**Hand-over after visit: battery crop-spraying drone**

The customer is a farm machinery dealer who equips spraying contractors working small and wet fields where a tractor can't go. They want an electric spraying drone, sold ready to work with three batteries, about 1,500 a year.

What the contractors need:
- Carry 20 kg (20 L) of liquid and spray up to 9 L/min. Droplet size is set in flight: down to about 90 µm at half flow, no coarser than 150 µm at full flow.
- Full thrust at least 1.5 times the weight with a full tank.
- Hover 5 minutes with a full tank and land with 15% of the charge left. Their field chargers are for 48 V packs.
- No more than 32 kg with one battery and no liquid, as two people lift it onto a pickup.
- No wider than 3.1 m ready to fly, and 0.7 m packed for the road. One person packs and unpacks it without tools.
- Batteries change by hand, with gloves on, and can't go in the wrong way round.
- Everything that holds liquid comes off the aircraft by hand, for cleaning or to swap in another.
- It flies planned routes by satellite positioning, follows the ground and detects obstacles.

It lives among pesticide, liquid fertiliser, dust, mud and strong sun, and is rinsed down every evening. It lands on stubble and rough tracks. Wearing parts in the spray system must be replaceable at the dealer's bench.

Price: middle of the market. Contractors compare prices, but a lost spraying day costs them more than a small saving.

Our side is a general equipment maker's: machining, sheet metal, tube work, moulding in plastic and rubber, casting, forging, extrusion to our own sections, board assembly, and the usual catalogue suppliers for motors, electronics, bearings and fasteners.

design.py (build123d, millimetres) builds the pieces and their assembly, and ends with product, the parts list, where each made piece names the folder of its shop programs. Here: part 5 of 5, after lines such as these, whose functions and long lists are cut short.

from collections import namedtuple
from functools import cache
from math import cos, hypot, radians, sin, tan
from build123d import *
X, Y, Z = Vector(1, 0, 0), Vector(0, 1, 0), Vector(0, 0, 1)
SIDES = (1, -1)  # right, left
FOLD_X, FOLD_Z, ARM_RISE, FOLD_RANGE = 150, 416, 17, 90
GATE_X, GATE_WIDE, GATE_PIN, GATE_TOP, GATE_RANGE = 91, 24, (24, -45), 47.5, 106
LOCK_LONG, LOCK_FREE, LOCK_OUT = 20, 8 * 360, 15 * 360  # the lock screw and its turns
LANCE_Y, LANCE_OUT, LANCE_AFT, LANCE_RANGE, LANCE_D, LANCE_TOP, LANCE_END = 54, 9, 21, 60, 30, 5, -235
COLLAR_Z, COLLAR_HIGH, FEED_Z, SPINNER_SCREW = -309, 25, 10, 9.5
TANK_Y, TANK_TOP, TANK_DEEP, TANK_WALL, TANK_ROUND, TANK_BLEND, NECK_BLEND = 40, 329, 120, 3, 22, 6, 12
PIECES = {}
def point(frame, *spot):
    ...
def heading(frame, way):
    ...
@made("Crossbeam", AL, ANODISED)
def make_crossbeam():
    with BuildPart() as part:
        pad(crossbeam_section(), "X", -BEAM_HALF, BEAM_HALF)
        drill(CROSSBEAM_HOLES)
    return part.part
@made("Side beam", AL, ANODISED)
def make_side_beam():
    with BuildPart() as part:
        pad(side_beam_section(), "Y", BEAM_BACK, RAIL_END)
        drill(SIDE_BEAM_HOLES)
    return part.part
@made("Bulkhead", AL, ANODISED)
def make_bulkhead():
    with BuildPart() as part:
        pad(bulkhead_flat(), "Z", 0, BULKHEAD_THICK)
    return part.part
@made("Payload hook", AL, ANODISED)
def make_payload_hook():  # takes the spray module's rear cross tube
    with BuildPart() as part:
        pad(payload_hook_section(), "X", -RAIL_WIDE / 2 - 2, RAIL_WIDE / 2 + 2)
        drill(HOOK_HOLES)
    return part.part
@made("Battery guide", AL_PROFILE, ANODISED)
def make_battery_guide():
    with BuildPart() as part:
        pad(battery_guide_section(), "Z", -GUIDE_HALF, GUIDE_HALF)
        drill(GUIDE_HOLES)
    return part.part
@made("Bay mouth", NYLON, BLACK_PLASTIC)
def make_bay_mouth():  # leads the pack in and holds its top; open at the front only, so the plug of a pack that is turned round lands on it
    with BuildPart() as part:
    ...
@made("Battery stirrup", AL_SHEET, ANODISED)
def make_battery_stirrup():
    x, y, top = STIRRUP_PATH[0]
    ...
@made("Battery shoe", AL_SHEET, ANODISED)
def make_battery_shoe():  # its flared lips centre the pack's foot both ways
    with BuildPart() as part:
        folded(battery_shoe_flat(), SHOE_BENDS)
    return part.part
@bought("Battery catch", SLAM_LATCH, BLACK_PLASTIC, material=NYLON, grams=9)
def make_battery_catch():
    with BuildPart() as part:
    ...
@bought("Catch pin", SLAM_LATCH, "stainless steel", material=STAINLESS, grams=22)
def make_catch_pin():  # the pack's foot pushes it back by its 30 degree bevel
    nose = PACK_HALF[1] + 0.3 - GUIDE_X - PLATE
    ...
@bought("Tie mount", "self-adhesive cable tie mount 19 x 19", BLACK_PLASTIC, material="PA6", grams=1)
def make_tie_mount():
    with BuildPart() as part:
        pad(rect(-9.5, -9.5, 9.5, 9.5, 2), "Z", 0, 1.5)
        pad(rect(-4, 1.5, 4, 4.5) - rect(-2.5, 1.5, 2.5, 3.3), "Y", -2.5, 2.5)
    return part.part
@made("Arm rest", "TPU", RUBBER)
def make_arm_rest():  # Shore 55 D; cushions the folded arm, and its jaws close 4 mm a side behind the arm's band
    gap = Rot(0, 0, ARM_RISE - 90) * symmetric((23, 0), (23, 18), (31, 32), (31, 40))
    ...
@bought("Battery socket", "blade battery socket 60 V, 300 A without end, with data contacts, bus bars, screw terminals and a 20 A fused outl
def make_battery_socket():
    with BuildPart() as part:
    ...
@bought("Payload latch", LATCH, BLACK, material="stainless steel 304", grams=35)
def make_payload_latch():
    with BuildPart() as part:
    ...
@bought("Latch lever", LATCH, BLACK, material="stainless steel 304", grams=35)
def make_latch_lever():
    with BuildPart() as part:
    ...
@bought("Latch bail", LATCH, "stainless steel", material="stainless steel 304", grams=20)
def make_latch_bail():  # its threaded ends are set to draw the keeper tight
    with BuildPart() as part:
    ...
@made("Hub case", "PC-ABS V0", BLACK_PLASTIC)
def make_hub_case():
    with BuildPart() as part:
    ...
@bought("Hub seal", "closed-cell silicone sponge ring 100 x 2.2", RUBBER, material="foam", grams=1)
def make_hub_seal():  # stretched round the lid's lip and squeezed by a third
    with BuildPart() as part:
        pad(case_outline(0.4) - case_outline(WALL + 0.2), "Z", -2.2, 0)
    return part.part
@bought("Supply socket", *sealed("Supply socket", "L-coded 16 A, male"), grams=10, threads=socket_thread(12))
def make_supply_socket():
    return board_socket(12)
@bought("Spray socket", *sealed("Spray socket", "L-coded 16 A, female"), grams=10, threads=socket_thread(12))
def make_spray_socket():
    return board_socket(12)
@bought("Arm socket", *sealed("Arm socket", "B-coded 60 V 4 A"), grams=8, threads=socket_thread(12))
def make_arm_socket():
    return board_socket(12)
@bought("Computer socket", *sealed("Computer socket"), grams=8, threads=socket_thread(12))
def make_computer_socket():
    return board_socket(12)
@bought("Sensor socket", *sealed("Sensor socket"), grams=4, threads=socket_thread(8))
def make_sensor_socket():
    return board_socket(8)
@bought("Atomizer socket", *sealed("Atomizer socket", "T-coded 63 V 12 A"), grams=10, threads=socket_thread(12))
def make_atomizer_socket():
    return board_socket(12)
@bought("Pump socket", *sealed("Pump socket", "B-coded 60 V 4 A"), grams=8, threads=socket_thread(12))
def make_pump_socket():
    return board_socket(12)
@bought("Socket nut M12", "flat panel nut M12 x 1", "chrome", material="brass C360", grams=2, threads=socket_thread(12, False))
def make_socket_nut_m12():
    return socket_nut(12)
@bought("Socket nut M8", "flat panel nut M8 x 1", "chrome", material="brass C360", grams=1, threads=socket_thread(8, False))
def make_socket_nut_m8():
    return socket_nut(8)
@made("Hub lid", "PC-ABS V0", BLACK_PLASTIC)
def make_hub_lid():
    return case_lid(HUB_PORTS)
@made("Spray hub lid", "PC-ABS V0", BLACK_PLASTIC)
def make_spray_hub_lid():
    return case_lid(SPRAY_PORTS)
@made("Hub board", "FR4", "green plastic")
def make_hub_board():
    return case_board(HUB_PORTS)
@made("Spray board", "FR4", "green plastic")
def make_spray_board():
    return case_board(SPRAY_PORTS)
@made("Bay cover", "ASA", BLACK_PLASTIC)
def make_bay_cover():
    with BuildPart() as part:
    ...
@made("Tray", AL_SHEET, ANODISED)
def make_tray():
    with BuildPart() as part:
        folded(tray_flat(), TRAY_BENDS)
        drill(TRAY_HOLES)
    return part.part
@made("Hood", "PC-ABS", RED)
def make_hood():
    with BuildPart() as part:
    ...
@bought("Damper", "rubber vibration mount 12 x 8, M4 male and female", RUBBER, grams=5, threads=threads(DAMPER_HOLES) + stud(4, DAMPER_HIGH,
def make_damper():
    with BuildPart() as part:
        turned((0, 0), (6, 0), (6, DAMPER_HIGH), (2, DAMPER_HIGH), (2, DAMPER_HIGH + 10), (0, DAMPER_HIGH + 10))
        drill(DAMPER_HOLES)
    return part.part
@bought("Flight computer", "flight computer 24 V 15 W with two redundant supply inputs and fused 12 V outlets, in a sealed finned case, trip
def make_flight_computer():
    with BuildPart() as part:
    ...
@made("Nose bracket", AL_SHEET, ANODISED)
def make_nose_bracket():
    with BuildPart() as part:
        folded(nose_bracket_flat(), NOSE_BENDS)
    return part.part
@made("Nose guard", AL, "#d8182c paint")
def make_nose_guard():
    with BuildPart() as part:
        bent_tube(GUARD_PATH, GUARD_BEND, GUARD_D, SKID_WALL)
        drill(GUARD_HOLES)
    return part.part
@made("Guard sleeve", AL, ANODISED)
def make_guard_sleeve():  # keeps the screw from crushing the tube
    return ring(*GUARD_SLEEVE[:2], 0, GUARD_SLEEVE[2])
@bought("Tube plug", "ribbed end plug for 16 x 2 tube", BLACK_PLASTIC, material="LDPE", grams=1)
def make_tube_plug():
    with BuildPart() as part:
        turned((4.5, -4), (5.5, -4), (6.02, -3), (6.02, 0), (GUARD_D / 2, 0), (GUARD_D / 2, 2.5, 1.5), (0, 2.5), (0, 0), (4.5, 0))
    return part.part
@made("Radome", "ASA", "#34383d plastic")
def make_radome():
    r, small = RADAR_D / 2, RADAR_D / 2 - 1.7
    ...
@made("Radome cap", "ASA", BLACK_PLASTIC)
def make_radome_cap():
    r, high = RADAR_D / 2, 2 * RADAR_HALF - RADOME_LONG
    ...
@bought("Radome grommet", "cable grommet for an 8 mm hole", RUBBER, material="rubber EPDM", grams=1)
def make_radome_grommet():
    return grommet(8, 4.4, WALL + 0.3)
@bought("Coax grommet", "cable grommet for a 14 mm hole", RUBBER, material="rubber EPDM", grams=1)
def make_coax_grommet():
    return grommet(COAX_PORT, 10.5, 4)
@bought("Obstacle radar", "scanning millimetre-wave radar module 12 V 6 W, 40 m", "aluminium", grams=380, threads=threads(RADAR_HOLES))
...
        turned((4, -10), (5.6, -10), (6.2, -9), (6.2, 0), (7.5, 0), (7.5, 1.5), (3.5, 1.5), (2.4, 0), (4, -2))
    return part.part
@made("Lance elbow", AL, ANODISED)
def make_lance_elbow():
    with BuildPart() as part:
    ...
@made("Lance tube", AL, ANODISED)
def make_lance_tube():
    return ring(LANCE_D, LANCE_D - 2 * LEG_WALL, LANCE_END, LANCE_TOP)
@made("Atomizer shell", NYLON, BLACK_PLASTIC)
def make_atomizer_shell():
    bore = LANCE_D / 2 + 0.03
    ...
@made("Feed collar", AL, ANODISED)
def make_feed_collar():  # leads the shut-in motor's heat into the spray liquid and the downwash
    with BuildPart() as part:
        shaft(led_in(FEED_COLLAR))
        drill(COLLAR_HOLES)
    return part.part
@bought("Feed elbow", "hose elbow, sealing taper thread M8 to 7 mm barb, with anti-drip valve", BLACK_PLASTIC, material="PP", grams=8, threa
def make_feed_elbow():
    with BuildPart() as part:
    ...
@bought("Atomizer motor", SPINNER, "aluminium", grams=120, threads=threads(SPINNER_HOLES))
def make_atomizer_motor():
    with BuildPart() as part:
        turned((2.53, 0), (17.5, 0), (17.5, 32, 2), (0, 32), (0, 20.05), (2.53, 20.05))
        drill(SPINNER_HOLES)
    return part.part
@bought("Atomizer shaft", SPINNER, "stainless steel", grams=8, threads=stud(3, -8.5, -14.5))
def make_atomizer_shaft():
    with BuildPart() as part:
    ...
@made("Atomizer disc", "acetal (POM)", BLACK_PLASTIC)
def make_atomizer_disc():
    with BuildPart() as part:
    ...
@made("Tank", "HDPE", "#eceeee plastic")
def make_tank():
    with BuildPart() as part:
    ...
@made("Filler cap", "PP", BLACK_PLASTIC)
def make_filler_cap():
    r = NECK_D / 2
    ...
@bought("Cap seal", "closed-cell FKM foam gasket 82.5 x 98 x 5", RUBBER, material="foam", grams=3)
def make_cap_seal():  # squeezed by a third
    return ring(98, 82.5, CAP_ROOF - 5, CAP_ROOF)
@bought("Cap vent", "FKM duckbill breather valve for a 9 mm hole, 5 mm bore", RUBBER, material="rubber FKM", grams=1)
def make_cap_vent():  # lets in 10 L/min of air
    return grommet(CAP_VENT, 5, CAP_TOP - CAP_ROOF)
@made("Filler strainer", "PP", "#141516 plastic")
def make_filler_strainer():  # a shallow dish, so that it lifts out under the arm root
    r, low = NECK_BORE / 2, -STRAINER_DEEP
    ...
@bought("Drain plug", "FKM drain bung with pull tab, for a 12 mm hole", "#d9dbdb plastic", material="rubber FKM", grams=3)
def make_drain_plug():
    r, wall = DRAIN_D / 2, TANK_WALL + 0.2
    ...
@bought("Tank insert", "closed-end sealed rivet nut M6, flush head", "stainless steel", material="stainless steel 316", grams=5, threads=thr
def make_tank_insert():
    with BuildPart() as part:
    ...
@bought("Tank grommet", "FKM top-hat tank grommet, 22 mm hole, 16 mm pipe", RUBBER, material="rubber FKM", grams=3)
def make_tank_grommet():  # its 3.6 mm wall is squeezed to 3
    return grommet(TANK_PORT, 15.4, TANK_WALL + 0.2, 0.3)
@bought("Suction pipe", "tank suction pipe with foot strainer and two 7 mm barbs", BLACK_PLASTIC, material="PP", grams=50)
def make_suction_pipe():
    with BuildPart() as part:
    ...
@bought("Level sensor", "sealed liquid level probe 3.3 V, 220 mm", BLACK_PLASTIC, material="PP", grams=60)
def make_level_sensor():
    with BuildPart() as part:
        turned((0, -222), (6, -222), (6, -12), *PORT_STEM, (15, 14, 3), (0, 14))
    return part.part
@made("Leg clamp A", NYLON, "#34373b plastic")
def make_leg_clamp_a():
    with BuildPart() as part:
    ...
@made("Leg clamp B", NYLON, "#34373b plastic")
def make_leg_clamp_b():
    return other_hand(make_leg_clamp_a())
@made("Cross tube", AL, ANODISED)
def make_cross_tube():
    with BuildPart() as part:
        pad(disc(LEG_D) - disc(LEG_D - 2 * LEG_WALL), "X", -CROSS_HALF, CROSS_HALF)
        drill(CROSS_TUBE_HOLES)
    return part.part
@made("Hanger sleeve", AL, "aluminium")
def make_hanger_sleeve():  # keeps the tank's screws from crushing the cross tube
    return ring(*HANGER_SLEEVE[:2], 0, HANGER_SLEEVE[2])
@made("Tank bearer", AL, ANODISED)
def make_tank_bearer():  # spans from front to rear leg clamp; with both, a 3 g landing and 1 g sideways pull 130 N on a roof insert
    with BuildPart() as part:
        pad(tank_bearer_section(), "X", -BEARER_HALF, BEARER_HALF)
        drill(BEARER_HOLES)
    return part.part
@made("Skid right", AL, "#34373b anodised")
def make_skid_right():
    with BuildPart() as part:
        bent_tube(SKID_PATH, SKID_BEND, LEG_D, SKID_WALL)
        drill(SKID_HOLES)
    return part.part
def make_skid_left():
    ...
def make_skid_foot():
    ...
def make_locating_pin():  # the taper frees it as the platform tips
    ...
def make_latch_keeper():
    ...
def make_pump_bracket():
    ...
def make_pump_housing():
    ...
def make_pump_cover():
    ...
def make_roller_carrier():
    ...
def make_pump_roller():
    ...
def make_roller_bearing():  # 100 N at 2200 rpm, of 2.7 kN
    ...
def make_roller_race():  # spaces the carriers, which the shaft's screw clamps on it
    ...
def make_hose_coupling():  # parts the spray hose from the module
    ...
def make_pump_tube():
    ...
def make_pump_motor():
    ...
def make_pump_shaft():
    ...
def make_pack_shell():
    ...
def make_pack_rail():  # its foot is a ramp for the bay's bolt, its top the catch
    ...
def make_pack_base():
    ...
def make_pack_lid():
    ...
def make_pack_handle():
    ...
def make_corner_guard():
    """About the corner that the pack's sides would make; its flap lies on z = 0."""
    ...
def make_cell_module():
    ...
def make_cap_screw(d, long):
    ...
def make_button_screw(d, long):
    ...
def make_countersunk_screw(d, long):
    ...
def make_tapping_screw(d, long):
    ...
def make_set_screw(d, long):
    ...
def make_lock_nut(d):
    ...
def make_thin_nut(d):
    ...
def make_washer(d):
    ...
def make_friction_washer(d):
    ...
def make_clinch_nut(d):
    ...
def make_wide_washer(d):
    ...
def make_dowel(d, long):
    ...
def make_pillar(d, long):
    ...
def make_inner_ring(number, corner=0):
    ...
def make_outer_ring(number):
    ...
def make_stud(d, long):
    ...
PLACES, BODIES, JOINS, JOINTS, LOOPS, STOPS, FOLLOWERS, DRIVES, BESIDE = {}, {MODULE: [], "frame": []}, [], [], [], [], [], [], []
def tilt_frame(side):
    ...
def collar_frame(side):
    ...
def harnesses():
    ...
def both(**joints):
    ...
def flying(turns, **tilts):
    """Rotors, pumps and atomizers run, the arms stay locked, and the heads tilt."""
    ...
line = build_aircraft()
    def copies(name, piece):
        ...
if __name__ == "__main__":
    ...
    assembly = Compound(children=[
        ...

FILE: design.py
        *copies("Skid left", make_skid_left()),  # Skid left
        *copies("Skid foot", make_skid_foot()),  # Skid foot
        *copies("Locating pin", make_locating_pin()),  # Locating pin
        *copies("Latch keeper", make_latch_keeper()),  # Latch keeper
        *copies("Pump bracket", make_pump_bracket()),  # Pump bracket
        *copies("Pump housing", make_pump_housing()),  # Pump housing
        *copies("Pump cover", make_pump_cover()),  # Pump cover
        *copies("Roller carrier", make_roller_carrier()),  # Roller carrier
        *copies("Pump roller", make_pump_roller()),  # Pump roller
        *copies("Roller bearing", make_roller_bearing()),  # Roller bearing
        *copies("Roller race", make_roller_race()),  # Roller race
        *copies("Hose coupling", make_hose_coupling()),  # Hose coupling
        *copies("Pump tube", make_pump_tube()),  # Pump tube
        *copies("Pump motor", make_pump_motor()),  # Pump motor
        *copies("Pump shaft", make_pump_shaft()),  # Pump shaft
        *copies("Pack shell", make_pack_shell()),  # Pack shell
        *copies("Pack rail", make_pack_rail()),  # Pack rail
        *copies("Pack base", make_pack_base()),  # Pack base
        *copies("Pack lid", make_pack_lid()),  # Pack lid
        *copies("Pack handle", make_pack_handle()),  # Pack handle
        *copies("Corner guard", make_corner_guard()),  # Corner guard
        *copies("Cell module", make_cell_module()),  # Cell module
        *copies("Wide washer M6", make_wide_washer(6)),  # Wide washer M6
        *copies("Button screw M6x40", make_button_screw(6, 40)),  # Button screw M6x40
        *copies("Button screw M4x16", make_button_screw(4, 16)),  # Button screw M4x16
        *copies("Lock nut M4", make_lock_nut(4)),  # Lock nut M4
        *copies("Stud M5x55", make_stud(5, 55)),  # Stud M5x55
        *copies("Lock nut M5", make_lock_nut(5)),  # Lock nut M5
        *copies("Button screw M5x45", make_button_screw(5, 45)),  # Button screw M5x45
        *copies("Cap screw M5x45", make_cap_screw(5, 45)),  # Cap screw M5x45
        *copies("Button screw M6x20", make_button_screw(6, 20)),  # Button screw M6x20
        *copies("Clinch nut M4", make_clinch_nut(4)),  # Clinch nut M4
        *copies("Clinch nut M3", make_clinch_nut(3)),  # Clinch nut M3
        *copies("Tapping screw 2.9x8", make_tapping_screw(2.9, 8)),  # Tapping screw 2.9x8
        *copies("Tapping screw 2.9x9.5", make_tapping_screw(2.9, 9.5)),  # Tapping screw 2.9x9.5
        *copies("Button screw M4x8", make_button_screw(4, 8)),  # Button screw M4x8
        *copies("Button screw M3x8", make_button_screw(3, 8)),  # Button screw M3x8
        *copies("Dowel 5x24", make_dowel(5, 24)),  # Dowel 5x24
        *copies("Wide washer M3", make_wide_washer(3)),  # Wide washer M3
        *copies("Cap screw M3x40", make_cap_screw(3, 40)),  # Cap screw M3x40
        *copies("Button screw M6x12", make_button_screw(6, 12)),  # Button screw M6x12
        *copies("Thin nut M6", make_thin_nut(6)),  # Thin nut M6
        *copies("Button screw M4x10", make_button_screw(4, 10)),  # Button screw M4x10
        *copies("Dowel 8x14", make_dowel(8, 14)),  # Dowel 8x14
        *copies("Cap screw M6x14", make_cap_screw(6, 14)),  # Cap screw M6x14
        *copies("Cap screw M5x20", make_cap_screw(5, 20)),  # Cap screw M5x20
        *copies("Button screw M5x16", make_button_screw(5, 16)),  # Button screw M5x16
        *copies("Button screw M5x10", make_button_screw(5, 10)),  # Button screw M5x10
        *copies("Button screw M4x30", make_button_screw(4, 30)),  # Button screw M4x30
        *copies("Pillar M4x80", make_pillar(4, 80)),  # Pillar M4x80
        *copies("Button screw M4x6", make_button_screw(4, 6)),  # Button screw M4x6
        *copies("Washer M4", make_washer(4)),  # Washer M4
        *copies("Button screw M4x25", make_button_screw(4, 25)),  # Button screw M4x25
        *copies("Countersunk screw M3x8", make_countersunk_screw(3, 8)),  # Countersunk screw M3x8
        *copies("Button screw M4x12", make_button_screw(4, 12)),  # Button screw M4x12
        *copies("Tapping screw 4.2x13", make_tapping_screw(4.2, 13)),  # Tapping screw 4.2x13
        *copies("Set screw M4x8", make_set_screw(4, 8)),  # Set screw M4x8
        *copies("Set screw M6x12", make_set_screw(6, 12)),  # Set screw M6x12
        *copies("Outer ring 6902", make_outer_ring(6902)),  # Outer ring 6902
        *copies("Inner ring 6902", make_inner_ring(6902)),  # Inner ring 6902
        *copies("Button screw M3x10", make_button_screw(3, 10)),  # Button screw M3x10
        *copies("Pillar M3x35", make_pillar(3, 35)),  # Pillar M3x35
        *copies("Dowel 3x12", make_dowel(3, 12)),  # Dowel 3x12
        *copies("Cap screw M3x12", make_cap_screw(3, 12)),  # Cap screw M3x12
        *copies("Outer ring 6202", make_outer_ring(6202)),  # Outer ring 6202
        *copies("Inner ring 6202", make_inner_ring(6202, JOURNAL_ROUND)),  # Inner ring 6202
        *copies("Cap screw M6x16", make_cap_screw(6, 16)),  # Cap screw M6x16
        *copies("Button screw M6x16", make_button_screw(6, 16)),  # Button screw M6x16
        *copies("Washer M6", make_washer(6)),  # Washer M6
        *copies("Button screw M5x12", make_button_screw(5, 12)),  # Button screw M5x12
        *copies("Friction washer M8", make_friction_washer(8)),  # Friction washer M8
        *copies("Dowel 6x20", make_dowel(6, 20)),  # Dowel 6x20
        *copies("Washer M8", make_washer(8)),  # Washer M8
        *copies("Button screw M8x55", make_button_screw(8, 55)),  # Button screw M8x55
        *copies("Dowel 5x40", make_dowel(5, 40)),  # Dowel 5x40
        *copies("Button screw M3x5", make_button_screw(3, 5)),  # Button screw M3x5
        *copies("Button screw M3x6", make_button_screw(3, 6)),  # Button screw M3x6
        *copies("Button screw M5x8", make_button_screw(5, 8)),  # Button screw M5x8
        *copies("Button screw M3x30", make_button_screw(3, 30)),  # Button screw M3x30
        *copies("Lock nut M3", make_lock_nut(3)),  # Lock nut M3
        *copies("Cap screw M6x30", make_cap_screw(6, 30)),  # Cap screw M6x30
        *copies("Lock nut M8", make_lock_nut(8)),  # Lock nut M8
        *copies("Tapping screw 2.9x6.5", make_tapping_screw(2.9, 6.5)),  # Tapping screw 2.9x6.5
    ])

    product = {
        "name": "XAG V50 twin-rotor spraying drone",
        "yearly": 1500,
        "pieces": PIECES,
        "bodies": BODIES,
        "joins": JOINS,
        "joints": JOINTS,
        "loops": LOOPS,
        "stops": STOPS,
        "followers": FOLLOWERS,
        "drives": DRIVES,
        "tools": [{"on": "Tank-1", "at": [0, TANK_Y, 200], "payload_kg": 20}],
        "balances": True,  # it hangs 9 to 15 degrees nose up under the tilt axes, and the heads trim that out
        "beside": BESIDE,
        # 48 V rail: the pack in the bay (13S, 20 Ah; 175 A in hover with a full tank, 85 A with an empty one, 370 A for seconds), through the battery socket.
        #   Its button works the management board, which precharges, switches and cuts out.
        #   Rotor motors: socket -> 16 mm2 "power" leads -> speed controller -> "phases"; sensorless, no brake.
        #   Socket's 20 A outlet -> "Hub supply" -> hub board, with a fuse for each tilt servo (4 A), atomizer (5 A) and lamp (0.5 A), the spray module (6.3 A) and each converter (2 A).
        #   Tilt servos and atomizer motors carry their own drivers and encoders; supply and CAN reach them by the "arm" and "atomizer" harnesses.
        #   Pumps: hub -> "Spray module" -> spray board (3 A fuse, speed, direction and tacho each) -> "pump" cables; resistors hold both speed lines at stop.
        # 24 V rails A and B: two converters on the hub board, 1 A each: only the flight computer, whose 12 V outlets feed radar, terrain sensor, camera and antennas (the radar is shed on one rail).
        # 3.3 V rail: converter on the spray board, 0.5 A: its controller, CAN transceiver and the level sensor.
        # Four isolated CAN buses, their screens on the plugs' shells: RIGHT and LEFT (1 Mbit/s, each a line from hub to servo, terminated in both, with a short spliced stub to the controller),
        #   SPRAY (125 kbit/s: spray board and atomizers) and PACK (charge, temperature and warnings).
        # The pack's plug stands on one side and passes only the gap in the front of the bay's mouth, so it can't go in backwards.
        # There is no stop button: a radio command stops the motors, and pulling the pack isolates the aircraft.
        "harnesses": harnesses(),
        "order": line.steps,  # every machine screw without a lock nut goes in with thread locker; the lock screws have a nylon patch
        # The roots' dowel holes are reamed through both pieces, once the bolts are tight.
        "tolerances": {"together": [["Crossbeam", "Arm root right"], ["Crossbeam", "Arm root left"]]},
        "carries": [{"on": ["Tank-1"], "newtons": 200}],
        "spec": {"grams": 29000 + 2 * 6700, "volts": 48,  # an estimate: the aircraft with its pack, and the two spare packs
                 "loads": [{"on": f"Motor shaft-{n}", "newtons": 435, "way": heading(tilt_frame(side), Z)} for n, side in enumerate(SIDES, 1)],  # full thrust
                 # Sump -> suction pipe -> hose -> pump -> hose -> anti-drip elbow -> collar -> disc; only the rigid passages are listed
                 "flows": [flow for side in SIDES for flow in (
                     {"of": "water", "in": [0, TANK_Y, TANK_TOP - 268], "out": [side * 18, TANK_Y, TANK_TOP + 12], "bore": 6},
                     {"of": "water", "in": point(collar_frame(side), 31.5, 0, FEED_Z + 16), "out": point(collar_frame(side), 11.5, 0, 1.5), "bore": 4})]},
        "show": [{"move": flying(2, right=0, left=0), "seconds": 1, "steady": True},  # run up and hover
                 {"move": flying(5, right=22, left=22), "seconds": 1, "steady": True},  # spray run
                 {"move": flying(8, right=-20, left=-20), "seconds": 1, "steady": True},  # brake
                 {"move": flying(11, right=20, left=-20), "seconds": 1, "steady": True},  # turn at the headland
                 {"move": flying(13, right=0, left=0), "seconds": 1, "steady": True},  # land
                 {"move": both(lock=LOCK_FREE, lance=LANCE_RANGE), "seconds": 0.6},  # fold for the road
                 {"move": both(gate=GATE_RANGE), "seconds": 0.4},
                 {"move": both(fold=FOLD_RANGE), "seconds": 1.2}],
    }
